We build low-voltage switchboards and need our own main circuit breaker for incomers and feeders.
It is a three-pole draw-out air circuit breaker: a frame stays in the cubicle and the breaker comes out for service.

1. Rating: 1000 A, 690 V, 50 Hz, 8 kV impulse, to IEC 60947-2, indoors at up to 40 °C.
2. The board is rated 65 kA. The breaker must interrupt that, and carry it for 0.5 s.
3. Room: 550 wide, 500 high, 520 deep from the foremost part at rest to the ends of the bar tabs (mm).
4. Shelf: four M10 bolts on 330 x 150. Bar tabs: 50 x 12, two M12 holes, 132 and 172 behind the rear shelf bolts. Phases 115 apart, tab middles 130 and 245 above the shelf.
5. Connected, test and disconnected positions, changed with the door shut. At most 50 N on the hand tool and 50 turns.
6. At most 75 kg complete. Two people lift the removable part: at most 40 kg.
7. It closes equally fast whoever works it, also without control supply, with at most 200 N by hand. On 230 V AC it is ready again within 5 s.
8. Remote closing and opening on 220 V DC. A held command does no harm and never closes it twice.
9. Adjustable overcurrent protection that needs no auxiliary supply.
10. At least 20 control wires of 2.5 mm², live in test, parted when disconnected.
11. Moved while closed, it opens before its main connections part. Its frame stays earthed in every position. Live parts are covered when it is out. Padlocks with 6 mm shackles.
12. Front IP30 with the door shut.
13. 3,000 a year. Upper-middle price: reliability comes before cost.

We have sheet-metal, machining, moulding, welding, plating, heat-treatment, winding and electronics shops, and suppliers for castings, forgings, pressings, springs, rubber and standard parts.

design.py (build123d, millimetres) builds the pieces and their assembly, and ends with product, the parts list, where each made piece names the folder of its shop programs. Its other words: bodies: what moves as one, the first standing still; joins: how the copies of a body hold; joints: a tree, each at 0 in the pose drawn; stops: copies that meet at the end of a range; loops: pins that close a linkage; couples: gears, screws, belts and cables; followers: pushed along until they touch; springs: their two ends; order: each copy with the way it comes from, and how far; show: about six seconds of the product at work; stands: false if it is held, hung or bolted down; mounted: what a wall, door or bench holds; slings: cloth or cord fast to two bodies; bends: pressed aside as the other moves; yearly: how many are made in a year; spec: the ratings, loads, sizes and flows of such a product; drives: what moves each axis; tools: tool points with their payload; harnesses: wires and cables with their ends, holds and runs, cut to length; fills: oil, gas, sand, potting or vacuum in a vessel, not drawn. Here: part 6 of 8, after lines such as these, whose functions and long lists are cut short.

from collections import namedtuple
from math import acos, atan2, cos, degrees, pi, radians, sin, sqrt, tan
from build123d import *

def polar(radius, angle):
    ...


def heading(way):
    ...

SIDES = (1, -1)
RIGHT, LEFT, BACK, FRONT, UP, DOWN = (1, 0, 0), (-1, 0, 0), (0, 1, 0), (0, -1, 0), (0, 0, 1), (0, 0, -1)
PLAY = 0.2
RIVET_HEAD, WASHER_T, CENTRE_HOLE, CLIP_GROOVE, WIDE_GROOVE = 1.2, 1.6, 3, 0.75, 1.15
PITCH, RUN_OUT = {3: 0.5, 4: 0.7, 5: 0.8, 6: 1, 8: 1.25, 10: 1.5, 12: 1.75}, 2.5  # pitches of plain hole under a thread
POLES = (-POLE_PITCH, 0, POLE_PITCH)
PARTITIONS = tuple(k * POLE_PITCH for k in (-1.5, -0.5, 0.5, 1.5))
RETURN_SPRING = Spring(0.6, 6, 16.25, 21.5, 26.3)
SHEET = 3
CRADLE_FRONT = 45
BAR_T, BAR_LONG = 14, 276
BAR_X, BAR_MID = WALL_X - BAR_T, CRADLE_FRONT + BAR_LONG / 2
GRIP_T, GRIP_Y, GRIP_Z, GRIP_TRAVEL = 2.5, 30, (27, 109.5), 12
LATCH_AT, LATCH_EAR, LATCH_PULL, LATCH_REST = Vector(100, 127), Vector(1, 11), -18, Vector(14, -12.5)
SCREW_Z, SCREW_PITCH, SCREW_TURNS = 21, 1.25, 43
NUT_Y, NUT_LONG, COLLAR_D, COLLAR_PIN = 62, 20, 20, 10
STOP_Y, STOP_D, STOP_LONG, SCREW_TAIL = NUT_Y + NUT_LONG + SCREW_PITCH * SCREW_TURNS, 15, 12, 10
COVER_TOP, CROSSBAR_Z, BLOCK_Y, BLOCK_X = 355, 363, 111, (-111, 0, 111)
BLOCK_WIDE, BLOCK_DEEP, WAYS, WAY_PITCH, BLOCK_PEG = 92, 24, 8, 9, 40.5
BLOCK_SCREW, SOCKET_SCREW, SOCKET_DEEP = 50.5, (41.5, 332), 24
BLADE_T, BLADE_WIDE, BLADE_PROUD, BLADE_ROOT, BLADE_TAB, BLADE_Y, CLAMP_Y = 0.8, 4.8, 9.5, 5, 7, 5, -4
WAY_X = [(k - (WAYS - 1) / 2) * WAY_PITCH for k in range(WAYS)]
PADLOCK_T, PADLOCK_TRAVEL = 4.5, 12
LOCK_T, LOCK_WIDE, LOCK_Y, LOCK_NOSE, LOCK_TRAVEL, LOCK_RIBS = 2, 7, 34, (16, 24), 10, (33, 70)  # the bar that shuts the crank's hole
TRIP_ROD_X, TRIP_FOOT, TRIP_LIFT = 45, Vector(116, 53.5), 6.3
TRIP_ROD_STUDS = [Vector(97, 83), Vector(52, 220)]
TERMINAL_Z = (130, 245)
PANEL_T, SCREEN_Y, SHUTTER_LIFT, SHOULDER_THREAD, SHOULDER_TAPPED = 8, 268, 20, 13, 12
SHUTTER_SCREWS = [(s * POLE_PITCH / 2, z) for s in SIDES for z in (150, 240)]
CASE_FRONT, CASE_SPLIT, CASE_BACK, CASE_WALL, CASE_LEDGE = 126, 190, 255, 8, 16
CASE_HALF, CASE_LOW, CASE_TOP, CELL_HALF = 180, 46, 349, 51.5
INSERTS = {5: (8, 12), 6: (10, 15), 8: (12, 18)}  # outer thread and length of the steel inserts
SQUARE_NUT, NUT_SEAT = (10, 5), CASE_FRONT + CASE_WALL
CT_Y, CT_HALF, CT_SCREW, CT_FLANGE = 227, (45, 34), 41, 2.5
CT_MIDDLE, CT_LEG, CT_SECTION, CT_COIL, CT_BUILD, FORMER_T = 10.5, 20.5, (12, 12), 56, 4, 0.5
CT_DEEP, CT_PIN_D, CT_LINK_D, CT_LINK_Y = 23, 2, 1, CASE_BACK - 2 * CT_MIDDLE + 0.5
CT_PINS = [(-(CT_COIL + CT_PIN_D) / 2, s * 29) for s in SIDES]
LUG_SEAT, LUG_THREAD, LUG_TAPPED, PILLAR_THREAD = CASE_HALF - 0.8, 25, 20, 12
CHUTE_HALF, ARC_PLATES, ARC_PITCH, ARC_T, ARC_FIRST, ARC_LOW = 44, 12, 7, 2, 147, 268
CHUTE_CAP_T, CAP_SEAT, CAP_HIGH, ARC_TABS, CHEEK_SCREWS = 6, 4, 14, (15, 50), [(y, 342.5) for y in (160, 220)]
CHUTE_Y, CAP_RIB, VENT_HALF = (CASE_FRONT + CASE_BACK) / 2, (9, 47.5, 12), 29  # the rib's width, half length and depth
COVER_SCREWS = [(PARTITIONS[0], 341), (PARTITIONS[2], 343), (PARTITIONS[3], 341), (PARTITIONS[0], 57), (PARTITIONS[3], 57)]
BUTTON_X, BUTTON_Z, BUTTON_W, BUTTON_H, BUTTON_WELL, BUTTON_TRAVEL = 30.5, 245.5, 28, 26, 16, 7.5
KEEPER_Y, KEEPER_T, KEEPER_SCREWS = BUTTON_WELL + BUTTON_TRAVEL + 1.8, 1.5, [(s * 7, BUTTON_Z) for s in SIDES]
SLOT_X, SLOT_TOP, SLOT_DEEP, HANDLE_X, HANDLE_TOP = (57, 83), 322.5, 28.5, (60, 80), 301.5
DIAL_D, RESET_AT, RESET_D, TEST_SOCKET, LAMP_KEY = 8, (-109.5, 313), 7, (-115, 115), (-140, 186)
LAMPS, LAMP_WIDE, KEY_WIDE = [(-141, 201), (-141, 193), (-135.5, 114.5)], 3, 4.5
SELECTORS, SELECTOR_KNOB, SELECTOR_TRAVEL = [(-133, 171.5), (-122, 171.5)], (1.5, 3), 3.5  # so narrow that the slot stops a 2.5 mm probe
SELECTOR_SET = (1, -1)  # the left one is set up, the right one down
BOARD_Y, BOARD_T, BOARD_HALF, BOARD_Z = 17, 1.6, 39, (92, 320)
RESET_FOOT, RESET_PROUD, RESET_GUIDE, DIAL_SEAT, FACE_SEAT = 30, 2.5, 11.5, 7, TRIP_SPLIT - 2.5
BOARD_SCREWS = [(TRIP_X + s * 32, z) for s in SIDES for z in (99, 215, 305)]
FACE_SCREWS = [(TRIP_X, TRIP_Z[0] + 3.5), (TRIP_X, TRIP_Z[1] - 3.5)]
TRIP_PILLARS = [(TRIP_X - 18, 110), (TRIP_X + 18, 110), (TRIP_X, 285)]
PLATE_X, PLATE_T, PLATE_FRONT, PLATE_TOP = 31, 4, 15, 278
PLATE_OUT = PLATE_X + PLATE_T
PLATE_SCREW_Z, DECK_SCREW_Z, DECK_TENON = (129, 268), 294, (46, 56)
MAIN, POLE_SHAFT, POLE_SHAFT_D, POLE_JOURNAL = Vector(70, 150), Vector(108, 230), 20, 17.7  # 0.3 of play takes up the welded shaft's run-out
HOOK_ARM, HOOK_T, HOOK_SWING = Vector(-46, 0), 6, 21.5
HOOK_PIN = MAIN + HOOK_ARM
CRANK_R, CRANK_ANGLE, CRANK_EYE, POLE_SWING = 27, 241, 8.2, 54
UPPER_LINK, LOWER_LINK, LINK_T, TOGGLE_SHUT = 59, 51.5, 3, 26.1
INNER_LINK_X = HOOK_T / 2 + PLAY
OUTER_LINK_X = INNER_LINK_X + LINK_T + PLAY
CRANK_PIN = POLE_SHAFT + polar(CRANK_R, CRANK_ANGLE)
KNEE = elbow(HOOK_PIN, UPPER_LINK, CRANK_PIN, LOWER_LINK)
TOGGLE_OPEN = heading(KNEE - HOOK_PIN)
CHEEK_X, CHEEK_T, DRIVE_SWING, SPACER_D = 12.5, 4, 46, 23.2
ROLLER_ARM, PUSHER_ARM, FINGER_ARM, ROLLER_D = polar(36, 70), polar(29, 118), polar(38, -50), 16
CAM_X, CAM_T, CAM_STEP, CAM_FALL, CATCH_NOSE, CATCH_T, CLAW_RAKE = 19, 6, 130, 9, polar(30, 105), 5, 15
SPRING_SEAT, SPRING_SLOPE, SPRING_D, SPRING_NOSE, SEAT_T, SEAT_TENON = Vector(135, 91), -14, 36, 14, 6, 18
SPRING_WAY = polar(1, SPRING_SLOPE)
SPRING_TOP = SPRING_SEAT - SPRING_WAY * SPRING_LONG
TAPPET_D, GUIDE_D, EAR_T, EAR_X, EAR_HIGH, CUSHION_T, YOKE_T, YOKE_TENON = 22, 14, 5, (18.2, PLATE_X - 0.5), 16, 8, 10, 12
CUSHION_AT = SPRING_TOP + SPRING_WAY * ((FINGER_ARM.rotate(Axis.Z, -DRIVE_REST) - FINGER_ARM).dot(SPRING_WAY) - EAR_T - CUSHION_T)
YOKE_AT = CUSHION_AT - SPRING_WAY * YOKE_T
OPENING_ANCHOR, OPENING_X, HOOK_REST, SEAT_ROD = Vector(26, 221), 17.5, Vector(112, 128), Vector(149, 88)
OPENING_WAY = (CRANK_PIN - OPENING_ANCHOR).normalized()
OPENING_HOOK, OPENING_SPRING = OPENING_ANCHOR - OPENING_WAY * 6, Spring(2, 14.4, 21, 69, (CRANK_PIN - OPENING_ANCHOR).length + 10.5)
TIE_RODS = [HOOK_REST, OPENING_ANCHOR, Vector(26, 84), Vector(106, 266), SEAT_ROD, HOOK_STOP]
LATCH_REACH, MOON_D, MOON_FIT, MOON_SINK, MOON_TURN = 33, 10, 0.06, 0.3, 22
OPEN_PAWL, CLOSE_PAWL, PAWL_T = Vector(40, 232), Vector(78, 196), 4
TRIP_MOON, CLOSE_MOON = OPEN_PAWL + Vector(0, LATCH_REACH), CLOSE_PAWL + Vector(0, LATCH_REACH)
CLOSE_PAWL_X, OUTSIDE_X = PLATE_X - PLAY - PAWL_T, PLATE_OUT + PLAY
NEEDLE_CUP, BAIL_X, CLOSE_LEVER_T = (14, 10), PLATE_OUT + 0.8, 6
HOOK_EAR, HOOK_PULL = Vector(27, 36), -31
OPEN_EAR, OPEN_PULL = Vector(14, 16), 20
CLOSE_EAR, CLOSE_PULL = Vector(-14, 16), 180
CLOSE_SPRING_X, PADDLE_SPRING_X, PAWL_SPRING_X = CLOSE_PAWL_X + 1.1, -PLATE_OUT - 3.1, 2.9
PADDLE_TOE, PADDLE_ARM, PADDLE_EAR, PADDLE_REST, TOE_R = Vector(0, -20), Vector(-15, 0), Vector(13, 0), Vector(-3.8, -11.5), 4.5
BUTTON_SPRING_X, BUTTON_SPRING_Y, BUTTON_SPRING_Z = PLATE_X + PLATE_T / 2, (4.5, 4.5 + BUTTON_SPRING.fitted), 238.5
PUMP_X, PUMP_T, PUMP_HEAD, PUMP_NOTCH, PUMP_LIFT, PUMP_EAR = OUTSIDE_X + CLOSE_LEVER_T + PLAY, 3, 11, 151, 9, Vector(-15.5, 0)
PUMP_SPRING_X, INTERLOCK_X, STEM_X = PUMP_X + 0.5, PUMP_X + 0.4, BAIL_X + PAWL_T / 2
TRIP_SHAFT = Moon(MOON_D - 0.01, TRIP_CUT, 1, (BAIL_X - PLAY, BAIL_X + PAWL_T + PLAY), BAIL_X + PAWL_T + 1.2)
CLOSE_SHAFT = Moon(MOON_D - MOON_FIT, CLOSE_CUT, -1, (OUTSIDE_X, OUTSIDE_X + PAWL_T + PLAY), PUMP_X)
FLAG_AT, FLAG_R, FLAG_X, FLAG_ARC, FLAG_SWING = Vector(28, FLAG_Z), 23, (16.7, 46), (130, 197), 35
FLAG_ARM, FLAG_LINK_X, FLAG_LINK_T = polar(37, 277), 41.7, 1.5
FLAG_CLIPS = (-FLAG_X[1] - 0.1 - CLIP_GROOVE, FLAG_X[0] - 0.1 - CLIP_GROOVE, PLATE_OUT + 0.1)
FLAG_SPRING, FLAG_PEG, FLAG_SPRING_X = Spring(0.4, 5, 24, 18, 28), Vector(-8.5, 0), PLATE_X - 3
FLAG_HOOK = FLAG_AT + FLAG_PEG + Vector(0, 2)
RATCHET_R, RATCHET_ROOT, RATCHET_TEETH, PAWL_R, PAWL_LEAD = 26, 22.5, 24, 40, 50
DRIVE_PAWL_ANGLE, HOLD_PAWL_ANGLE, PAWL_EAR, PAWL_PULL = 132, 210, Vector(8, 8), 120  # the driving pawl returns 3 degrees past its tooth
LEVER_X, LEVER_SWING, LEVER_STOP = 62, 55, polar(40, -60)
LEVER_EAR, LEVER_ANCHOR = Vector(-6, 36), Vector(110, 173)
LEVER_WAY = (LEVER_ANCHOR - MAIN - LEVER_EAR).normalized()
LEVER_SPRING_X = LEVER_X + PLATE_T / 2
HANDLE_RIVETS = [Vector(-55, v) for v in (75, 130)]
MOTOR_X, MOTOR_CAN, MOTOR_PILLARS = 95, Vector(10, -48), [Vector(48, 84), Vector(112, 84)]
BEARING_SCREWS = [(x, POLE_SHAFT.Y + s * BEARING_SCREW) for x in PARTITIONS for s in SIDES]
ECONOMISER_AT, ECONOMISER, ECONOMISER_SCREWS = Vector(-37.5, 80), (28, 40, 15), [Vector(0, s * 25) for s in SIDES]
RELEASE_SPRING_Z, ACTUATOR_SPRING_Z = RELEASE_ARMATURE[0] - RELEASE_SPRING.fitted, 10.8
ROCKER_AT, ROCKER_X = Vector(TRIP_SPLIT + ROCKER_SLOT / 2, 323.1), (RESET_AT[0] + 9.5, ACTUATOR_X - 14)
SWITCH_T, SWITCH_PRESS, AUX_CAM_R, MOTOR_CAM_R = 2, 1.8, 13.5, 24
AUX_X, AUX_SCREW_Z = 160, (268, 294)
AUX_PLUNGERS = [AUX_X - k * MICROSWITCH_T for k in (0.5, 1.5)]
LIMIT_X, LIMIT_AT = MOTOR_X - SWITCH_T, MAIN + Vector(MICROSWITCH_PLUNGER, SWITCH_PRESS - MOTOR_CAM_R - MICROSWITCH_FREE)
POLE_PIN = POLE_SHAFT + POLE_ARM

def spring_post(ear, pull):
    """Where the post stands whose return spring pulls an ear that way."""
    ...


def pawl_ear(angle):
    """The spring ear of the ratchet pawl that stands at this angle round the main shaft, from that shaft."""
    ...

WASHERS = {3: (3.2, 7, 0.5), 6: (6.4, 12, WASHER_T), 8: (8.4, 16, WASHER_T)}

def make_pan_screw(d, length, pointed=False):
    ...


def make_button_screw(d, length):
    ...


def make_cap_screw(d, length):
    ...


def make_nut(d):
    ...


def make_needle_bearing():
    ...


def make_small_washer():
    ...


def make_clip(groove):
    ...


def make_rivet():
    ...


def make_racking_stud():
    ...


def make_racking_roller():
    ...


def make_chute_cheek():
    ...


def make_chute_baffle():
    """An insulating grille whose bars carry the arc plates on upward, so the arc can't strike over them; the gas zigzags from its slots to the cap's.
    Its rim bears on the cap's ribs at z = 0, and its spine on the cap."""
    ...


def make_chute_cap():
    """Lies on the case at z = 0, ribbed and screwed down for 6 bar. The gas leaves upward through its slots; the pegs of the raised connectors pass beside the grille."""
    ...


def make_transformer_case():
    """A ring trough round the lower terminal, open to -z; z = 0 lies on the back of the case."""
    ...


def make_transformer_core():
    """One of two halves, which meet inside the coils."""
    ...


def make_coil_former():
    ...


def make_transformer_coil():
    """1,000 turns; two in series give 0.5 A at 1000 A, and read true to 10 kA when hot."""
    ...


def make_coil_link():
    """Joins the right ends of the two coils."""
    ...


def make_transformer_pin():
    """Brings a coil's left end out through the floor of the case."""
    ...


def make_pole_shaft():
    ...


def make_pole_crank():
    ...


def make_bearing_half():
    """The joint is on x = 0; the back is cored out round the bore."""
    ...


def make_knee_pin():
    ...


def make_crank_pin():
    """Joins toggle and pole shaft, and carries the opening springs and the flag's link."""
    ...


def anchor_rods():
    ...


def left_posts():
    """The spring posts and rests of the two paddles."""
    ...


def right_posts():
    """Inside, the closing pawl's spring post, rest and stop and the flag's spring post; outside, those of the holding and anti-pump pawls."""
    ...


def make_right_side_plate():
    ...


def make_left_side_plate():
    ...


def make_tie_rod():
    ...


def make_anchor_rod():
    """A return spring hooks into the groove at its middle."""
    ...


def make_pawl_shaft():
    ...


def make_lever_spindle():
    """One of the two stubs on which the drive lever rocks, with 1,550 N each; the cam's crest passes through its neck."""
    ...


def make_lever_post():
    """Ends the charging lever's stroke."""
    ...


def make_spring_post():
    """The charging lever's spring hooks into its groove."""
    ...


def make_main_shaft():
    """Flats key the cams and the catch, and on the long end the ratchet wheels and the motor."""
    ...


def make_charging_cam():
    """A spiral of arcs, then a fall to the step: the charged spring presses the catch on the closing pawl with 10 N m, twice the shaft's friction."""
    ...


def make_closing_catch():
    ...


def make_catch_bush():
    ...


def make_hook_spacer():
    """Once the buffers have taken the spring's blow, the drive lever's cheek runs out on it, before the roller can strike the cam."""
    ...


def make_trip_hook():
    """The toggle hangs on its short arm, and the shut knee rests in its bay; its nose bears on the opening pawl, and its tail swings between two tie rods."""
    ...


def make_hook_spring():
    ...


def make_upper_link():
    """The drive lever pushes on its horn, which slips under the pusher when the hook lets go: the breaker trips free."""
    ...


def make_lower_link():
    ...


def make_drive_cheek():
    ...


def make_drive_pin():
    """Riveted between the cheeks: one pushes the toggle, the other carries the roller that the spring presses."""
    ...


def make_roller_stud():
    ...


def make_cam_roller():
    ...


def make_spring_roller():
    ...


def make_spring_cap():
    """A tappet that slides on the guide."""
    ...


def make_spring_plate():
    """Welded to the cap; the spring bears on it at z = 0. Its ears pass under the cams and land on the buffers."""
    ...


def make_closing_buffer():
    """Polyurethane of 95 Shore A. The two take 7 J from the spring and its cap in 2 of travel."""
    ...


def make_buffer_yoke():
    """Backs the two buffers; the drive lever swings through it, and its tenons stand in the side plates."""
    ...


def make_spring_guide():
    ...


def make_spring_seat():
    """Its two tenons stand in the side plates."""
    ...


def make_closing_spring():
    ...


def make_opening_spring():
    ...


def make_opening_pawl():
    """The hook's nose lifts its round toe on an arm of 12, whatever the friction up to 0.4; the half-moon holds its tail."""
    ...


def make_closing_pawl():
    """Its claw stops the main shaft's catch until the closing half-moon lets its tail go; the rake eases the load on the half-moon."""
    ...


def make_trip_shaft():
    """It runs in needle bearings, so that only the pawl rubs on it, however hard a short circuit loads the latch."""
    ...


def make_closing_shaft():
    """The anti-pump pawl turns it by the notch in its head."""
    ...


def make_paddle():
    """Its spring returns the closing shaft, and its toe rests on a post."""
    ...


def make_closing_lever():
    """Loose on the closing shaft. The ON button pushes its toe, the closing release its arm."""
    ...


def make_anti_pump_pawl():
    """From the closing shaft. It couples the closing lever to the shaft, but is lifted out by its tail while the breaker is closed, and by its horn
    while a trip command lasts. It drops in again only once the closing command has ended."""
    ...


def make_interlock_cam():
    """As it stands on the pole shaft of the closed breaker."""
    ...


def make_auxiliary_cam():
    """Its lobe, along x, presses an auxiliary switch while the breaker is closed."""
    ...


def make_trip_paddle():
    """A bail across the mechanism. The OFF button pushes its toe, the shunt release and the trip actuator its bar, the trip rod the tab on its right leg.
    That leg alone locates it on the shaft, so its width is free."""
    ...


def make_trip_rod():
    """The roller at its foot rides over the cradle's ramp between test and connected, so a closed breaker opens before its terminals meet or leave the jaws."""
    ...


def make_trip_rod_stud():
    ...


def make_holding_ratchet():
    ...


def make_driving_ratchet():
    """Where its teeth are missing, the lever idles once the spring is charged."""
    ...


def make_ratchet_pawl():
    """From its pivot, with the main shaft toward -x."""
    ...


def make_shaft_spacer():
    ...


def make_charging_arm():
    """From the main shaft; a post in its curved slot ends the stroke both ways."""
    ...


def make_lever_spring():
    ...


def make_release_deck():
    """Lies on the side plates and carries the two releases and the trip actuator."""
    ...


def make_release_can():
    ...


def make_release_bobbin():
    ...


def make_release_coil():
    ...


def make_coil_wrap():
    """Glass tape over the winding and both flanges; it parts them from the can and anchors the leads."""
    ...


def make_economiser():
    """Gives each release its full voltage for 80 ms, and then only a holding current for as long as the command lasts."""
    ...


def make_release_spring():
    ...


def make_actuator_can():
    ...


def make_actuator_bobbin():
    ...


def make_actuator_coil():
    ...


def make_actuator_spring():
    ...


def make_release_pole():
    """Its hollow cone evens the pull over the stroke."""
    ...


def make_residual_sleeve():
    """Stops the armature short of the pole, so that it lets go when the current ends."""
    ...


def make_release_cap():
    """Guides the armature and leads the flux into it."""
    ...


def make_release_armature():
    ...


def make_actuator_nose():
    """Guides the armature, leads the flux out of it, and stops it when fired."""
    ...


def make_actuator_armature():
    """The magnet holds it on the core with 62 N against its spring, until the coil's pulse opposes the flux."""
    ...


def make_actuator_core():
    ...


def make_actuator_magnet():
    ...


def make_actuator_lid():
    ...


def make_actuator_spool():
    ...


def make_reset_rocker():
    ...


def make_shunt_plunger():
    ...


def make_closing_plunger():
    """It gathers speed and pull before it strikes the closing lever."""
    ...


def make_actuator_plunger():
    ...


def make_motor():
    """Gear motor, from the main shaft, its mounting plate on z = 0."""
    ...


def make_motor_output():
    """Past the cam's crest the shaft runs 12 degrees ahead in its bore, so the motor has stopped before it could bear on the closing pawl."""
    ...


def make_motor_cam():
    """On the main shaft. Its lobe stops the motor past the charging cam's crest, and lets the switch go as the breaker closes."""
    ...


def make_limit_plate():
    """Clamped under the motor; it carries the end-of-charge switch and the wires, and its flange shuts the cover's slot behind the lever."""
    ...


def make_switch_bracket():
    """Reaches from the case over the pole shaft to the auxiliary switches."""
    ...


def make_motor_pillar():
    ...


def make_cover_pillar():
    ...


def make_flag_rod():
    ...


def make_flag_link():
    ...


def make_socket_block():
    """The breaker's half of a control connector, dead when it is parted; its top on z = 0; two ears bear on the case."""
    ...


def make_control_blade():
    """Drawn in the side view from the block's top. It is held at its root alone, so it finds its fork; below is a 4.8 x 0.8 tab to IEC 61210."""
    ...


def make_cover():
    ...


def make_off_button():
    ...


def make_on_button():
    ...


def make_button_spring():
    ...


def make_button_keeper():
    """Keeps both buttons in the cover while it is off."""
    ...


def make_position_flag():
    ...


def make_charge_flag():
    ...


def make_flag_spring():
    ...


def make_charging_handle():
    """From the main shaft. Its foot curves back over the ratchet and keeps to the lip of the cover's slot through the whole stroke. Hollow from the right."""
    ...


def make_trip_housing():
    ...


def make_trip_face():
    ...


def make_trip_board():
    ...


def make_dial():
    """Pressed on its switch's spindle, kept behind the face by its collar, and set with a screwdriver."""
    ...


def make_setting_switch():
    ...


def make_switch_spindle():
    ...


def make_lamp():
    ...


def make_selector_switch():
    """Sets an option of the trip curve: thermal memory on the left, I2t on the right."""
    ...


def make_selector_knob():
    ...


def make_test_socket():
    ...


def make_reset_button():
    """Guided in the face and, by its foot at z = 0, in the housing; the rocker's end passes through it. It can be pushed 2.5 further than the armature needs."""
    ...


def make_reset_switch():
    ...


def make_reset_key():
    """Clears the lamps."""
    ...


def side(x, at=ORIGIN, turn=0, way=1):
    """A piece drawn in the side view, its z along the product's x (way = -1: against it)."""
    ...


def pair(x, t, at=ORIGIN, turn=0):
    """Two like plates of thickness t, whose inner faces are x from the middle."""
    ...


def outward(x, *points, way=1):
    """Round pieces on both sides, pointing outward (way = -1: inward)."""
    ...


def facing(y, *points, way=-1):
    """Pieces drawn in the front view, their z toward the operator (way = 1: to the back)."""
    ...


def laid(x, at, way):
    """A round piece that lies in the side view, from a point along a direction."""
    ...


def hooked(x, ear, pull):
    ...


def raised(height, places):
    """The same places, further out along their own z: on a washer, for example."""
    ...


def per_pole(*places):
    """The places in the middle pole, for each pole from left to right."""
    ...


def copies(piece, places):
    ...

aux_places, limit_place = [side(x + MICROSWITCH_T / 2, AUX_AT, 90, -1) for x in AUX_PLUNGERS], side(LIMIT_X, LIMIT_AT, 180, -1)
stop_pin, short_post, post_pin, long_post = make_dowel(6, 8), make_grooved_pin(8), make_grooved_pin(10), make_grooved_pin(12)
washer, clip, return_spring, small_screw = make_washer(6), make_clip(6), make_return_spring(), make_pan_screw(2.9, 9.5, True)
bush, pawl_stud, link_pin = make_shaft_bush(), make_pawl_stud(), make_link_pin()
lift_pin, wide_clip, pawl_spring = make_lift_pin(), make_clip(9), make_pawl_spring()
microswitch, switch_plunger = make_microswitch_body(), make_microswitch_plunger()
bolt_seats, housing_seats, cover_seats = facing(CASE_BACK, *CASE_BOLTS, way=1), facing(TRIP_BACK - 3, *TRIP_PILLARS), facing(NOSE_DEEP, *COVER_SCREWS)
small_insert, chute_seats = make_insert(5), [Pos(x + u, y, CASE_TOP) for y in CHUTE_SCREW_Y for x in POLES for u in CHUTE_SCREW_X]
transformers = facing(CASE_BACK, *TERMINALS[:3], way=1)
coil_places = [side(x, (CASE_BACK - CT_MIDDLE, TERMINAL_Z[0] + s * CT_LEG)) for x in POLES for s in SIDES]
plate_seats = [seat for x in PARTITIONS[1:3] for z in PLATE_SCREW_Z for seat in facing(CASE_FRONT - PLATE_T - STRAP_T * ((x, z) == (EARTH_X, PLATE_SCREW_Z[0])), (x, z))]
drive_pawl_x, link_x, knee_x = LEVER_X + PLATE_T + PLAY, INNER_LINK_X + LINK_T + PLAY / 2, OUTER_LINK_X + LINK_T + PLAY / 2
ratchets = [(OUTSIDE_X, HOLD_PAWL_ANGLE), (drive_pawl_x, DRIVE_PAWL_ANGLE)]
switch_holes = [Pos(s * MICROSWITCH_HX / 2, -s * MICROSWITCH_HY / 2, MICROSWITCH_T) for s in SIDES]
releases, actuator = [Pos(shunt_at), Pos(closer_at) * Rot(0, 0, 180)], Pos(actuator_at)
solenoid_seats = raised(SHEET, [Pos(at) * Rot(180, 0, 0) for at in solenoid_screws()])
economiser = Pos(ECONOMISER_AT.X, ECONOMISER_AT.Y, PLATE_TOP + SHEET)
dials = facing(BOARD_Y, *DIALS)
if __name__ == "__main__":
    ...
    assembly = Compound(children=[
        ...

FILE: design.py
        *copies(make_chute_baffle(), per_pole(Pos(0, 0, CASE_TOP - CAP_RIB[2]))),  # Chute baffle
        *copies(make_chute_cheek(), per_pole(*pair(CHUTE_HALF, SHEET))),  # Chute cheek

        *copies(make_chute_cap(), per_pole(Pos(0, 0, CASE_TOP))),  # Chute cap
        *copies(small_screw, per_pole(*outward(CHUTE_HALF + SHEET, *CHEEK_SCREWS))),  # Cheek screw
        *copies(make_button_screw(5, 16), raised(CAP_SEAT, chute_seats)),  # Chute screw
        # Current transformers
        *copies(make_transformer_case(), transformers),  # Transformer case
        *copies(make_transformer_core(), [place * Rot(0, 0, turn) for place in transformers for turn in (0, 180)]),  # Transformer core
        *copies(make_coil_former(), coil_places),  # Coil former
        *copies(make_transformer_coil(), coil_places),  # Transformer coil
        *copies(make_coil_link(), per_pole(Pos((CT_COIL + CT_LINK_D) / 2, CT_LINK_Y, TERMINAL_Z[0]))),  # Coil link
        *copies(make_transformer_pin(), per_pole(*facing(CASE_BACK, *[(u, TERMINAL_Z[0] + v) for u, v in CT_PINS], way=1))),  # Transformer pin
        *copies(make_button_screw(5, 12), [place * Pos(0, s * CT_SCREW, CT_FLANGE) for place in transformers for s in SIDES]),  # Transformer screw
        # Pole shaft
        side(0, POLE_SHAFT) * make_pole_shaft(),  # Pole shaft-1
        *copies(make_pole_crank(), per_pole(*pair(INNER_LINK_X, LINK_T, POLE_SHAFT))),  # Pole crank
        *copies(link_pin, [side(x, POLE_PIN) for x in POLES]),  # Link pin
        *copies(clip, [side(x + link_x, POLE_PIN) for x in POLES]),  # Pin clip
        side(INTERLOCK_X, POLE_SHAFT, -POLE_SWING) * make_interlock_cam(),  # Interlock cam-1
        *copies(make_auxiliary_cam(), [side(x - PAWL_T / 2, POLE_SHAFT, 180 - POLE_SWING) for x in AUX_PLUNGERS]),  # Auxiliary cam
        *copies(make_bearing_half(), [side(x, POLE_SHAFT, turn) for turn in (0, 180) for x in PARTITIONS]),  # Bearing half
        *copies(make_cap_screw(5, 50), facing(2 * POLE_SHAFT.X - CASE_FRONT, *BEARING_SCREWS)),  # Bearing screw
        # Frame of the mechanism
        side(PLATE_X) * make_right_side_plate(),  # Right side plate-1
        side(-PLATE_X) * make_left_side_plate(),  # Left side plate-1
        *copies(make_cap_screw(6, 20), plate_seats),  # Mechanism screw
        *copies(make_tie_rod(), [side(0, at) for at in TIE_RODS]),  # Tie rod
        *copies(make_nut(6), outward(PLATE_OUT, *TIE_RODS)),  # Tie rod nut
        *copies(make_anchor_rod(), [side(0, at) for at in anchor_rods()]),  # Anchor rod
        *copies(post_pin, [side(-PLATE_X - 10, at, way=-1) for at in left_posts()] + [side(PLATE_X + 10, right_posts()[4])]),  # Plate post
        *copies(short_post, [side(CLOSE_PAWL_X - PLAY, at, way=-1) for at in right_posts()[:4]]),  # Pawl post
        side(PLATE_X + 12, right_posts()[5]) * long_post,  # Anti pump post-1
        # Main shaft and closing spring
        side(0, MAIN) * make_main_shaft(),  # Main shaft-1
        side(-PLATE_X, MAIN, way=-1) * bush,  # Shaft bush-3
        side(PLATE_X, MAIN) * make_catch_bush(),  # Catch bush-1
        *copies(make_charging_cam(), pair(CAM_X, CAM_T, MAIN)),  # Charging cam
        side(CAM_X + CAM_T, MAIN) * make_closing_catch(),  # Closing catch-1
        *copies(make_hook_spacer(), outward(HOOK_T / 2 + PLAY, MAIN)),  # Hook spacer
        *copies(make_lever_spindle(), outward(PLATE_X, HOOK_PIN, way=-1)),  # Lever spindle
        *copies(make_drive_cheek(), pair(CHEEK_X, CHEEK_T, HOOK_PIN)),  # Drive cheek
        *copies(make_drive_pin(), [side(0, HOOK_PIN + arm) for arm in (PUSHER_ARM, FINGER_ARM)]),  # Drive pin
        *copies(make_roller_stud(), outward(CHEEK_X + CHEEK_T, HOOK_PIN + ROLLER_ARM)),  # Roller stud
        *copies(make_cam_roller(), outward(CHEEK_X + CHEEK_T, HOOK_PIN + ROLLER_ARM)),  # Cam roller
        side(0, HOOK_PIN + FINGER_ARM) * make_spring_roller(),  # Spring roller-1
        laid(0, SPRING_TOP, SPRING_WAY) * make_spring_cap(),  # Spring cap-1
        laid(0, SPRING_TOP, SPRING_WAY) * make_spring_plate(),  # Spring plate-1
        laid(0, YOKE_AT, SPRING_WAY) * make_buffer_yoke(),  # Buffer yoke-1
        *copies(make_closing_buffer(), [laid(s * sum(EAR_X) / 2, CUSHION_AT, SPRING_WAY) for s in SIDES]),  # Closing buffer
        laid(0, SPRING_TOP, SPRING_WAY) * make_closing_spring(),  # Closing spring-1
        laid(0, SPRING_SEAT, -SPRING_WAY) * make_spring_guide(),  # Spring guide-1
        laid(0, SPRING_SEAT, SPRING_WAY) * make_spring_seat(),  # Spring seat-1
        # Toggle and opening latch
        side(-HOOK_T / 2, MAIN) * make_trip_hook(),  # Trip hook-1
        hooked(0, MAIN + HOOK_EAR, HOOK_PULL) * make_hook_spring(),  # Hook spring-1
        *copies(make_upper_link(), pair(INNER_LINK_X, LINK_T, HOOK_PIN, TOGGLE_OPEN)),  # Upper link
        *copies(make_lower_link(), pair(OUTER_LINK_X, LINK_T, KNEE, heading(CRANK_PIN - KNEE))),  # Lower link
        side(0, HOOK_PIN) * link_pin,  # Link pin-4
        side(0, KNEE) * make_knee_pin(),  # Knee pin-1
        side(0, CRANK_PIN) * make_crank_pin(),  # Crank pin-1
        *copies(clip, [side(link_x, HOOK_PIN), side(knee_x, KNEE), *[side(s * knee_x, CRANK_PIN, -90, s) for s in SIDES]]),  # Pin clip
        *copies(make_opening_spring(), [laid(s * OPENING_X, OPENING_HOOK, OPENING_WAY) for s in SIDES]),  # Opening spring
        side(0, OPEN_PAWL) * make_pawl_shaft(),  # Pawl shaft-1
        side(-HOOK_T / 2, OPEN_PAWL) * make_opening_pawl(),  # Opening pawl-1
        *copies(wide_clip, outward((HOOK_T + PLAY) / 2, OPEN_PAWL)),  # Pawl clip
        hooked(0, OPEN_PAWL + OPEN_EAR, OPEN_PULL) * pawl_spring,  # Opening pawl spring-1
        side(0, TRIP_MOON, -MOON_TURN) * make_trip_shaft(),  # Trip shaft-1
        side(-BAIL_X - PAWL_T, TRIP_MOON) * make_trip_paddle(),  # Trip paddle-1
        *copies(make_needle_bearing(), outward(PLATE_OUT, TRIP_MOON, way=-1)),  # Needle bearing
        side(TRIP_ROD_X) * make_trip_rod(),  # Trip rod-1
        side(TRIP_ROD_X + SHEET, TRIP_FOOT) * make_racking_stud(),  # Racking stud-1
        side(TRIP_ROD_X + SHEET + PLAY, TRIP_FOOT) * make_racking_roller(),  # Racking roller-1
        *copies(make_trip_rod_stud(), [side(PLATE_OUT, at) for at in TRIP_ROD_STUDS]),  # Trip rod stud
        *copies(clip, [side(TRIP_ROD_X + SHEET + PLAY, at) for at in TRIP_ROD_STUDS]),  # Trip rod clip
        # Closing latch
        side(CLOSE_PAWL_X, CLOSE_PAWL) * make_closing_pawl(),  # Closing pawl-1
        side(PLATE_X, CLOSE_PAWL, way=-1) * pawl_stud,  # Pawl stud-1
        hooked(CLOSE_SPRING_X, CLOSE_PAWL + CLOSE_EAR, CLOSE_PULL) * pawl_spring,  # Closing pawl spring-1
        side(0, CLOSE_MOON, MOON_TURN) * make_closing_shaft(),  # Closing shaft-1
        side(-OUTSIDE_X - PAWL_T, CLOSE_MOON, 180) * make_paddle(),  # Paddle-1
        *copies(clip, [side(moon.way * moon.flats[1], at, way=moon.way) for moon, at in ((TRIP_SHAFT, TRIP_MOON), (CLOSE_SHAFT, CLOSE_MOON))]),  # Latch shaft clip
        *copies(return_spring, [hooked(PADDLE_SPRING_X, ear, -90) for ear in (TRIP_MOON + PADDLE_EAR, CLOSE_MOON - PADDLE_EAR)]),  # Paddle spring
        side(OUTSIDE_X, CLOSE_MOON) * make_closing_lever(),  # Closing lever-1
        side(PUMP_X, CLOSE_MOON) * make_anti_pump_pawl(),  # Anti pump pawl-1
        side(OUTSIDE_X + 10, CLOSE_MOON - PADDLE_TOE) * post_pin,  # Anti pump pin-1
        hooked(PUMP_SPRING_X, CLOSE_MOON + PUMP_EAR, -90) * return_spring,  # Anti pump spring-1
        # Charging lever and motor
        side(OUTSIDE_X, MAIN) * make_holding_ratchet(),  # Holding ratchet-1
        side(drive_pawl_x, MAIN) * make_driving_ratchet(),  # Driving ratchet-1
        *copies(make_ratchet_pawl(), [side(x, MAIN + polar(PAWL_R, angle), angle) for x, angle in ratchets]),  # Ratchet pawl
        *copies(pawl_stud, [side(x - PLAY, MAIN + polar(PAWL_R, angle)) for x, angle in ratchets]),  # Pawl stud
        *copies(return_spring, [hooked(x + PAWL_SPRING_X, MAIN + pawl_ear(angle), angle + PAWL_PULL) for x, angle in ratchets]),  # Ratchet spring
        side(OUTSIDE_X + PAWL_T, MAIN) * make_shaft_spacer(),  # Shaft spacer-1
        side(LEVER_X, MAIN) * make_charging_arm(),  # Charging arm-1
        side(LEVER_X, MAIN) * bush,  # Shaft bush-4
        side(LEVER_X + 10, MAIN + spring_post(pawl_ear(DRIVE_PAWL_ANGLE), DRIVE_PAWL_ANGLE + PAWL_PULL)) * post_pin,  # Arm post-1
        side(HANDLE_X[0], MAIN) * make_charging_handle(),  # Charging handle-1
        *copies(make_rivet(), [side(LEVER_X + PLATE_T, MAIN + at) for at in HANDLE_RIVETS]),  # Handle rivet
        side(PLATE_OUT, MAIN + LEVER_STOP) * make_lever_post(),  # Lever post-1
        side(PLATE_OUT, LEVER_ANCHOR) * make_spring_post(),  # Spring post-1
        laid(LEVER_SPRING_X, MAIN + LEVER_EAR, LEVER_WAY) * make_lever_spring(),  # Lever spring-1
        side(drive_pawl_x + PAWL_T, MAIN) * make_motor_cam(),  # Motor cam-1
        side(MOTOR_X, MAIN) * make_motor(),  # Motor-1
        side(MOTOR_X, MAIN) * make_motor_output(),  # Motor output-1
        *copies(make_motor_pillar(), [side(PLATE_OUT, at) for at in MOTOR_PILLARS]),  # Motor pillar
        *copies(make_nut(6), [side(PLATE_X, at, way=-1) for at in MOTOR_PILLARS]),  # Pillar nut
        *copies(make_cap_screw(6, 12), [side(MOTOR_X + 3, at) for at in MOTOR_PILLARS]),  # Motor screw
        # Switches
        side(LIMIT_X) * make_limit_plate(),  # Limit plate-1
        limit_place * microswitch,  # Limit switch-1
        limit_place * Pos(0, -SWITCH_PRESS, 0) * switch_plunger,  # Limit plunger-1
        *copies(make_pan_screw(3, 12), [limit_place * hole for hole in switch_holes]),  # Limit switch screw
        side(AUX_X) * make_switch_bracket(),  # Switch bracket-1
        *copies(make_button_screw(5, 16), facing(CASE_FRONT - SWITCH_T, *[(PARTITIONS[3], z) for z in AUX_SCREW_Z])),  # Switch bracket screw
        *copies(microswitch, aux_places),  # Auxiliary switch
        *copies(switch_plunger, aux_places),  # Auxiliary plunger
        *copies(make_pan_screw(3, 25), [aux_places[1] * hole for hole in switch_holes]),  # Auxiliary switch screw
        # Releases and trip actuator
        Pos(0, 0, PLATE_TOP) * make_release_deck(),  # Release deck-1
        *copies(make_cap_screw(6, 16), facing(CASE_FRONT - SHEET, *[(x, DECK_SCREW_Z) for x in PARTITIONS[1:3]])),  # Deck screw
        *copies(make_release_pole(), releases),  # Release pole
        *copies(make_release_bobbin(), releases),  # Release bobbin
        *copies(make_release_coil(), releases),  # Release coil
        *copies(make_coil_wrap(), releases),  # Coil wrap
        *copies(make_release_can(), releases),  # Release can
        *copies(make_release_spring(), raised(RELEASE_SPRING_Z, releases)),  # Release spring
        *copies(make_residual_sleeve(), raised(RELEASE_SPRING_Z, releases)),  # Residual sleeve
        *copies(make_release_armature(), releases),  # Release armature
        *copies(make_release_cap(), releases),  # Release cap
        releases[0] * make_shunt_plunger(),  # Shunt plunger-1
        releases[1] * make_closing_plunger(),  # Closing plunger-1
        actuator * make_actuator_nose(),  # Actuator nose-1
        actuator * make_actuator_bobbin(),  # Actuator bobbin-1
        actuator * make_actuator_coil(),  # Actuator coil-1
        actuator * make_actuator_can(),  # Actuator can-1
        actuator * make_actuator_armature(),  # Actuator armature-1
        actuator * Pos(0, 0, ACTUATOR_SPRING_Z) * make_actuator_spring(),  # Actuator spring-1
        actuator * make_actuator_core(),  # Actuator core-1
        actuator * make_actuator_magnet(),  # Actuator magnet-1
        actuator * make_actuator_lid(),  # Actuator lid-1
        actuator * make_actuator_plunger(),  # Actuator plunger-1
        actuator * make_actuator_spool(),  # Actuator spool-1
        economiser * make_economiser(),  # Economiser-1
        *copies(make_pan_screw(3, 6), [economiser * Pos(at.X, at.Y, 2.5) for at in ECONOMISER_SCREWS]),  # Economiser screw
        *copies(make_small_washer(), solenoid_seats),  # Solenoid washer
        *copies(make_pan_screw(3, 6), raised(WASHERS[3][2], solenoid_seats)),  # Solenoid screw
        # Flags, sockets, cover and buttons
        side(0, FLAG_AT) * make_flag_rod(),  # Flag rod-1
        *copies(make_clip(5), [side(x, FLAG_AT, 90) for x in FLAG_CLIPS]),  # Flag rod clip
        side(-FLAG_X[1], FLAG_AT) * make_position_flag(),  # Position flag-1
        side(-FLAG_LINK_X - FLAG_LINK_T, FLAG_AT + FLAG_ARM, heading(CRANK_PIN - FLAG_AT - FLAG_ARM)) * make_flag_link(),  # Flag link-1
        side(-FLAG_LINK_X - FLAG_LINK_T - PLAY / 2, CRANK_PIN, way=-1) * make_clip(4),  # Flag link clip-1
        side(FLAG_X[0], FLAG_AT) * make_charge_flag(),  # Charge flag-1
        hooked(FLAG_SPRING_X, FLAG_HOOK, -90) * make_flag_spring(),  # Flag spring-1
        *copies(make_socket_block(), [Pos(x, BLOCK_Y, COVER_TOP) for x in BLOCK_X]),  # Socket block
        *copies(make_control_blade(), [side(x + u, (BLOCK_Y + BLADE_Y, COVER_TOP)) for x in BLOCK_X for u in WAY_X]),  # Control blade
        *copies(make_pan_screw(4, 12), facing(BLOCK_Y + BLOCK_DEEP / 2 - 0.5, *[(x + s * SOCKET_SCREW[0], SOCKET_SCREW[1]) for x in BLOCK_X for s in SIDES])),  # Socket block screw
        *copies(make_cover_pillar(), facing(CASE_FRONT, *COVER_SCREWS, *TRIP_PILLARS)),  # Cover pillar
        make_cover(),  # Cover-1
        *copies(make_pan_screw(6, 12), raised(WASHER_T, cover_seats)),  # Cover screw
        Pos(-BUTTON_X, 0, BUTTON_Z) * make_off_button(),  # Off button-1
        Pos(BUTTON_X, 0, BUTTON_Z) * make_on_button(),  # On button-1
        *copies(make_button_spring(), facing(BUTTON_SPRING_Y[0], *[(s * BUTTON_SPRING_X, BUTTON_SPRING_Z) for s in SIDES], way=1)),  # Button spring
        *copies(make_button_keeper(), facing(KEEPER_Y + KEEPER_T, (0, 0))),  # Button keeper
        *copies(small_screw, facing(KEEPER_Y + KEEPER_T, *KEEPER_SCREWS, way=1)),  # Keeper screw
        # Trip unit
        make_trip_housing(),  # Trip housing-1
        *copies(make_pan_screw(6, 12), raised(WASHER_T, housing_seats)),  # Trip housing screw
        *copies(make_trip_board(), facing(BOARD_Y + BOARD_T, (0, 0))),  # Trip board
        *copies(small_screw, facing(BOARD_Y, *BOARD_SCREWS)),  # Board screw
        *copies(make_setting_switch(), dials),  # Setting switch
        *copies(make_switch_spindle(), dials),  # Switch spindle
        *copies(make_dial(), raised(DIAL_SEAT, dials)),  # Dial
        *copies(make_lamp(), facing(BOARD_Y, *LAMPS)),  # Lamp
        *copies(make_selector_switch(), facing(BOARD_Y, *SELECTORS)),  # Selector switch
        *copies(make_selector_knob(), facing(BOARD_Y, *[(x, z + s * SELECTOR_TRAVEL / 2) for (x, z), s in zip(SELECTORS, SELECTOR_SET)])),  # Selector knob
        *copies(make_test_socket(), facing(BOARD_Y, TEST_SOCKET)),  # Test socket
        *copies(make_reset_switch(), facing(BOARD_Y, LAMP_KEY)),  # Reset switch
        *copies(make_reset_key(), facing(BOARD_Y, LAMP_KEY)),  # Reset key
        *copies(make_reset_button(), facing(RESET_FOOT, RESET_AT)),  # Reset button
        Pos(0, ROCKER_AT.X, ROCKER_AT.Y) * make_reset_rocker(),  # Reset rocker-1
        make_trip_face(),  # Trip face-1
        *copies(small_screw, facing(FACE_SEAT, *FACE_SCREWS)),  # Trip face screw
    ])


# ---------------------------------------------------------------- The product


def some(name, *numbers):
    return [f"{name}-{k}" for k in numbers]


def every(name, count, batch=0):
    """The first count copies of a piece, or a later batch of as many."""
    return some(name, *range(batch * count + 1, (batch + 1) * count + 1))


def each(number, *names):
    return [f"{name}-{number}" for name in names]


def made(material, finish, *names, folder=None, **more):
    return {name: {"folder": folder or name.lower().replace(" ", "_"), "material": material, "finish": finish, **more} for name in names}


def bought(what, *names, **more):
    return {name: {"bought": what, **more} for name in names}


def grooved(length, *names):
    return bought(f"grooved pin 3 x {length}, round head, steel, ISO 8746", *names, material="mild steel", finish=ZINC, grams=round(0.17 + 0.056 * length, 2))


def thread(male, d, pitch, start, end):
    return {"male": male, "d": d, "pitch": pitch, "from": list(start), "to": list(end)}


def inserts(d, grams, *names):
    across, long = INSERTS[d]
    threads = [thread(male, size, PITCH[size], (0, 0, 0), (0, 0, -long)) for male, size in ((True, across), (False, d))]
    return bought(f"threaded insert M{d} in M{across}, {long} long, steel", *names, material="mild steel", finish=ZINC, grams=grams, threads=threads)


def joined(how, host, names):
    return [[name, host, how] for name in names]


def spot(x, at):
    return [x, at.X, at.Y]


def hinge(name, on, at, span=None, x=0, **more):
    """A body of that name that turns about x; positive takes its top toward the operator."""
    return {"name": name, "type": "hinge", "on": on, "moves": name, "at": spot(x, at), "axis": RIGHT, **({"range": span} if span else {}), **more}


def slide(name, on, at, axis, span, **more):
    return {"name": name, "type": "slide", "on": on, "moves": name, "at": at, "axis": axis, "range": span, **more}


def spring(copy, size, x, first, start, way, second):
    """A coil spring from a point of the first body, along a direction of the side view, to the second body."""
    return {"copy": copy, "from": [first, spot(x, start)], "to": [second, spot(x, start + polar(size.fitted, way))]}


def pulls(copy, x, body, ear, pull, anchor):
    return spring(copy, RETURN_SPRING, x, body, ear, pull, anchor)


def upright(copy, size, lower, at, z, upper):
    """A coil spring that stands so high over a place."""
    return spring(copy, size, at.X, lower, Vector(at.Y, at.Z + z), 90, upper)


def put(names, way=None, travel=40, **more):
    return {"put": [names] if isinstance(names, str) else names, **({"from": way, "travel": travel} if way else {}), **more}


def one_by_one(names, way, travel=40):
    return [put(name, way, travel) for name in names]


def group(name, *steps):
    return {"group": name, "steps": list(steps)}


ZINC, YELLOW_ZINC, BLACKENED, SILVER = "zinc steel", "#b9a068 zinc", "blackened steel", "silver"
GREY, BLACK, CASE_GREY = "#3d434d plastic", "#1c1d20 plastic", "#2b2c30 plastic"
SLIDE_SWITCH = "slide switch 10 x 4, one changeover with detent, long knob 1.5 x 3, 12 V 0.1 A"
HANDS = (("right", 1, 1), ("left", -1, 2))  # name, side, copy number
THREE = range(3)
RELEASE_RODS = each(1, "Shunt plunger", "Closing plunger")
LOCK_SLANT = list(Vector(-LOCK_TRAVEL, PADLOCK_TRAVEL).normalized())
DISCONNECTED = {"racking screw": 360 * SCREW_TURNS}
RELEASED = {**DISCONNECTED, "right grip": GRIP_TRAVEL, "left grip": GRIP_TRAVEL}
TOGGLE_SWING, TOOTH = TOGGLE_SHUT - TOGGLE_OPEN, 360 / RATCHET_TEETH

pieces = {
    **made("steel DC01", ZINC, "Base", "Crossbar", "Release deck", "Trip ramp", "Trip rod", "Lock bar",
           "Switch bracket", "Button keeper"),
    **made("steel DC01", YELLOW_ZINC, "Top plate"),
    **made("steel DC01", "nickel", "Arc plate", "Arc runner"),
    **made("mild steel S235", ZINC, "Upper slide bar", "Pointer fork", "Pointer rod", "Crank tube", "Flag link", "Release can", "Actuator can"),
    **made("mild steel S235", ZINC, "Lower slide bar", threads=[thread(False, 5, 0.8, (0, s * (LATCH_AT.X - BAR_MID), LATCH_AT.Y), (-BAR_T, s * (LATCH_AT.X - BAR_MID), LATCH_AT.Y)) for s in SIDES]),
    **made("structural steel S355", ZINC, "Rail", "Carriage plate", "Carriage bar", "Rail latch", "Carriage catch", "Right lug arm", "Left lug arm", "Rack", "Crank web", "Lift cam", "Pole shaft", "Pole crank", "Lower link",
           "Right wall", "Left wall", "Lift lever", "Lift rod", "Gate stud", "Buffer yoke",
           "Paddle", "Trip paddle", "Closing lever", "Interlock cam", "Auxiliary cam", "Spring seat", "Right grip", "Left grip", "Screw bracket", "Thrust rib", "Left side plate", "Right side plate"),
    **made("structural steel S355", ZINC, "Track pin", "Rod pin", folder="lift_pin"),
    **made("structural steel S355", BLACKENED, "Charging arm"),
    **made("structural steel S355", ZINC, "Rack nut", threads=[thread(False, 12, SCREW_PITCH, (0, 0, 0), (0, 0, NUT_LONG))]),

    **made("steel C45", BLACKENED, "Racking screw", threads=[thread(True, 12, SCREW_PITCH, (0, 0, 14), (0, 0, STOP_Y - CRADLE_FRONT))]),
    **made("steel C45", BLACKENED, "Tie rod", "Link pin", "Knee pin"),
    **made("alloy steel 42CrMo4", BLACKENED, "Main shaft", "Crank pin", "Crank arm", "Crank shank", "Crank key", "Pawl shaft", "Pinion", "Drive cheek", "Hook spacer"),
    **made("alloy steel 42CrMo4", ZINC, "Racking shaft"),
    **made("steel DC01", BLACKENED, "Limit plate"),
    **made("bolt steel 23MnB4", ZINC, "Rail stud", set=True),
    **made("bolt steel 23MnB4", BLACKENED, "Lever spindle", set=True),
    **made("case-hardening steel 16MnCr5", BLACKENED, "Charging cam", "Trip hook", "Upper link", "Opening pawl", "Closing pawl", "Trip shaft", "Closing shaft", "Holding ratchet",
           "Driving ratchet", "Ratchet pawl", "Cam roller", "Racking roller", "Crank roller", "Closing catch", "Spring roller", "Spring cap", "Spring plate", "Anti pump pawl"),
    **made("cold-heading steel C10C", ZINC, "Roller pin", "Racking stud", "Guide stud", "Lift rod stud", "Lever stud", "Pawl stud", "Lever post", "Drive pin", "Roller stud", "Spring guide",
           "Trip rod stud", "Spring post", "Wall stop pin", "Catch pivot", "Catch stud", set=True),
    **made("free-cutting steel 11SMnPb30", ZINC, "Lug collar", "Screw collar", "Stop collar", "Crank handle", "Anchor rod", "Shaft spacer", "Flag rod", "Release pole", "Release cap",
           "Actuator nose", "Actuator lid"),
    **made("cold-heading steel C10C", ZINC, "Shoulder screw", "Shutter screw", threads=[thread(True, 5, 0.8, (0, 0, 0), (0, 0, -SHOULDER_THREAD))]),
    **made("bolt steel 23MnB4", ZINC, "Carrying lug", threads=[thread(True, 8, 1.25, (0, 0, 0), (0, 0, -LUG_THREAD))]),
    **made("free-cutting steel 11SMnPb30", BLACKENED, "Motor pillar"),
    **made("free-cutting steel 11SMnPb30", BLACKENED, "Cover pillar", threads=[thread(True, 6, 1, (0, 0, 0), (0, 0, -PILLAR_THREAD))]),
    **made("free-cutting steel 11SMnPb30", "nickel", "Release armature", "Actuator armature", "Actuator core"),
    **made("stainless steel 304", "stainless steel", "Shunt plunger", "Closing plunger", "Actuator plunger", "Reset rocker"),
    **made("brass C360", "brass", "Actuator spool"),
    **made("brass C260", "brass", "Residual sleeve"),
    **made("phosphor bronze", "bronze", "Shaft bush", "Catch bush", "Crossbar shoe"),
    **made("FR4", "green plastic", "Trip board"),
    **made("copper ETP", SILVER, "Busbar pad", "Jaw", "Upper terminal", "Lower terminal", "Arcing block"),
    **made("copper ETP", "copper", "Contact finger"),
    **made("silver contact AgSnO2", SILVER, "Finger tip", "Fixed contact"),
    **made("tungsten-copper contact", "#9a8478 steel", "Arcing contact"),
    **made("grain-oriented electrical steel", "steel", "Transformer core"),
    **made("copper winding", "copper", "Transformer coil", "Release coil", "Actuator coil"),
    **made("insulation winding", "#e2d9b8 plastic", "Coil former", "Coil wrap"),
    **made("copper ETP", "tin", "Earth strap", "Coil link", "Transformer pin"),
    **made("copper CuCr1Zr", "tin", "Earth spring"),
    **made("brass C260", SILVER, "Socket fork", flexible=True),
    **made("brass C260", SILVER, "Control blade"),
    **made("SMC", CASE_GREY, "Rear panel", threads=[thread(False, 5, 0.8, (x, SCREEN_Y + SHEET, z), (x, SCREEN_Y + SHEET + SHOULDER_TAPPED, z)) for x, z in SHUTTER_SCREWS]),
    **made("SMC", CASE_GREY, "Rear case"),
    **made("SMC", CASE_GREY, "Front case", threads=[thread(False, 6, 1, (x, CASE_FRONT, z), (x, CASE_FRONT + PILLAR_THREAD + 1, z)) for x, z in COVER_SCREWS + TRIP_PILLARS]),
    **made("BMC", "#b8b4a8 plastic", "Contact cage", "Chute cap", "Chute cheek", "Chute baffle"),
    **made("GPO-3 laminate", "#9c2a20 plastic", "Screen", "Shutter"),
    **made("rubber EPDM", "black rubber", "Opening buffer"),
    **made("rubber PU", "#b5782a rubber", "Closing buffer"),
    **made("G10 laminate", "#a9b078 plastic", "Pole link"),
    **made("PA6-GF30 V0", BLACK, "Bearing half", "Transformer case", "Motor cam", "Release bobbin", "Actuator bobbin"),
    **made("PA6-GF30 V0", "#77797a plastic", "Terminal block", "Socket block"),
    **made("PA6-GF30 V0", "#30343b plastic", "Charging handle"),
    **made("PA6-GF30", "white plastic", "Padlock slide"),
    **made("PC-ABS V0", GREY, "Cover"),
    **made("PC-ABS V0", "#2c3137 plastic", "Front strip"),
    **made("PC-ABS V0", BLACK, "Trip housing", "Trip face", "On button"),
    **made("PC-ABS V0", "#d42a3a plastic", "Off button"),
    **made("PC-ABS V0", "#4f9a3c plastic", "Position flag"),
    **made("PC-ABS V0", "#d9b514 plastic", "Charge flag"),
    **made("PC-ABS V0", "#3a9fcf plastic", "Dial"),
    **made("PC-ABS V0", "#d9d9d4 plastic", "Pointer", "Reset button"),
    **made("spring steel", "steel", "Closing spring", "Opening spring", "Contact spring", "Shutter spring", "Lever spring", "Button spring", "Grip spring", "Crossbar spring", "Flag spring",
           "Release spring", "Actuator spring", "Hook spring"),
    **made("steel C45", ZINC, "Jaw spring"),
    **made("spring steel", "steel", "Latch spring", "Paddle spring", "Ratchet spring", "Anti pump spring", folder="return_spring"),
    **made("spring steel", "steel", "Opening pawl spring", "Closing pawl spring", "Catch spring", folder="pawl_spring"),
    **bought("ISO7380 M6x10", "Wall screw"),
    **bought("ISO7380 M6x12", "Slide bar screw"),
    **bought("ISO7380 M6x18", "Panel screw"),
    **bought("ISO7380 M6x20", "Pad screw", "Terminal screw"),
    **bought("STUD M5x12", "Base stud"),
    **bought("CLINCH M6", "Wall nut", "Panel nut"),
    **bought("CLINCH M5", "Strip nut", "Top plate nut"),
    **bought("ISO7380 M5x12", "Strap screw", "Transformer screw"),
    **bought("ISO7380 M5x16", "Chute screw", "Switch bracket screw"),
    **bought("ISO7380 M5x20", "Cluster screw"),
    **bought("ISO7380 M5x30", "Runner screw"),
    **bought("ISO4032 M5", "Cluster nut", "Base nut"),
    **bought("ISO4762 M8x16", "Earth screw"),
    **bought("ISO7380 M8x20", "Lug arm screw"),
    **bought("ISO4032 M8", "Earth nut", "Lug nut"),
    **bought("ISO4762 M6x130", "Case bolt"),
    **bought("square nut M6, DIN 557", "Case nut", material="mild steel", finish=ZINC, grams=2.8, threads=[thread(False, 6, PITCH[6], (0, 0, 0), (0, 0, SQUARE_NUT[1]))]),
    **inserts(5, 2.9, "Bearing insert", "Chute insert"),
    **inserts(6, 5.9, "Frame insert"),
    **inserts(8, 8.8, "Lug insert"),
    **bought("ISO4762 M6x10", "Bond screw"),
    **bought("conical spring washer 6.4 x 14 x 1.5, DIN 6796", "Bond washer", material="spring steel", finish=ZINC, grams=1.4),
    **bought("drawn cup needle bearing HK1010, 10 x 14 x 10", "Needle bearing", material="bearing steel 100Cr6", finish="steel", grams=4.1),
    **bought("ISO4762 M6x20", "Mechanism screw"),
    **bought("ISO4762 M6x16", "Deck screw"),
    **bought("ISO4762 M6x12", "Motor screw"),
    **bought("ISO4762 M5x50", "Bearing screw"),
    **bought("ISO4762 M5x10", "Strip screw", finish=BLACKENED),
    **bought("ISO7045 M6x12", "Cover screw", "Trip housing screw"),
    **bought("ISO7045 M5x8", "Top plate screw"),
    **bought("ISO7045 M4x12", "Socket block screw"),
    **bought("ISO7045 M4x8", "Shoe screw", "Carriage bar screw"),
    **bought("ISO7045 M4x10", "Terminal block screw"),
    **bought("TAPPING 2.9x9.5", "Cheek screw", "Board screw", "Trip face screw", "Keeper screw"),
    **bought("ISO4032 M6", "Tie rod nut", "Pillar nut"),
    **bought("ISO7089 M8", "Earth washer"),
    **bought("ISO7089 M6", "Panel washer", "Case washer"),
    **bought("ISO7089 M3", "Control washer"),
    **bought("washer 3.2 x 6 x 0.5, small series, ISO 7092", "Solenoid washer", material="mild steel", finish=ZINC, grams=0.08),
    **bought("thrust washer 12 x 24 x 1.5, steel lined with bronze and PTFE, ISO 6525", "Thrust washer", material="mild steel", finish="tin", grams=3.8),
    **bought("shim ring 20 x 28 x 1.3, DIN 988", "Cam shim", material="mild steel", finish="steel", grams=3.1),
    **bought("shim ring 8 x 14 x 1, DIN 988", "Rail washer", material="mild steel", finish="steel", grams=0.8),
    **bought("ISO7045 M3x4", "Control screw"),
    **bought("ISO7045 M3x6", "Solenoid screw", "Economiser screw"),
    **bought("ISO7045 M3x12", "Limit switch screw"),
    **bought("ISO7045 M3x25", "Auxiliary switch screw"),
    **bought("DIN6799 9", "Pawl clip", "Lever clip"),
    **bought("DIN6799 6", "Pin clip", "Trip rod clip", "Latch shaft clip"),
    **bought("DIN6799 5", "Flag rod clip"),
    **bought("DIN6799 4", "Flag link clip"),
    **bought("RIVET 4x6", "Handle rivet"),
    **grooved(6, "Grip post"),
    **grooved(8, "Pawl post"),
    **grooved(10, "Latch post", "Lift rod post", "Plate post", "Arm post", "Catch post", "Grip spring post", "Anti pump pin"),
    **grooved(12, "Anti pump post"),
    **grooved(16, "Crossbar post"),
    **bought("spring pin 3 x 10, slotted, ISO 8752", "Padlock stop pin", material="spring steel", finish=BLACKENED, grams=0.3),
    **bought("ISO2338 4x12", "Rail catch pin", "Crank hinge pin"),
    **bought("spring pin 4 x 20, slotted, ISO 8752", "Collar pin", material="spring steel", finish=BLACKENED, grams=1.2),
    **bought("ISO2338 6x6", "Grip pin"),
    **bought("ISO2338 6x8", "Rail stop pin"),
    **bought("ISO2338 2x12", "Shear pin"),
    **bought("spring pin 4 x 14, slotted, ISO 8752", "Stop collar pin", material="spring steel", finish=BLACKENED, grams=0.8),
    **bought("spring pin 6 x 36, slotted, ISO 8752", "Pinion pin", material="spring steel", finish=BLACKENED, grams=4.8),
    **bought("dowel pin 8 x 65, hardened, ISO 8734", "Finger pin", material="bearing steel 100Cr6", finish="steel", grams=25.6),
    **bought("ISO2338 8x20", "Cage pin"),
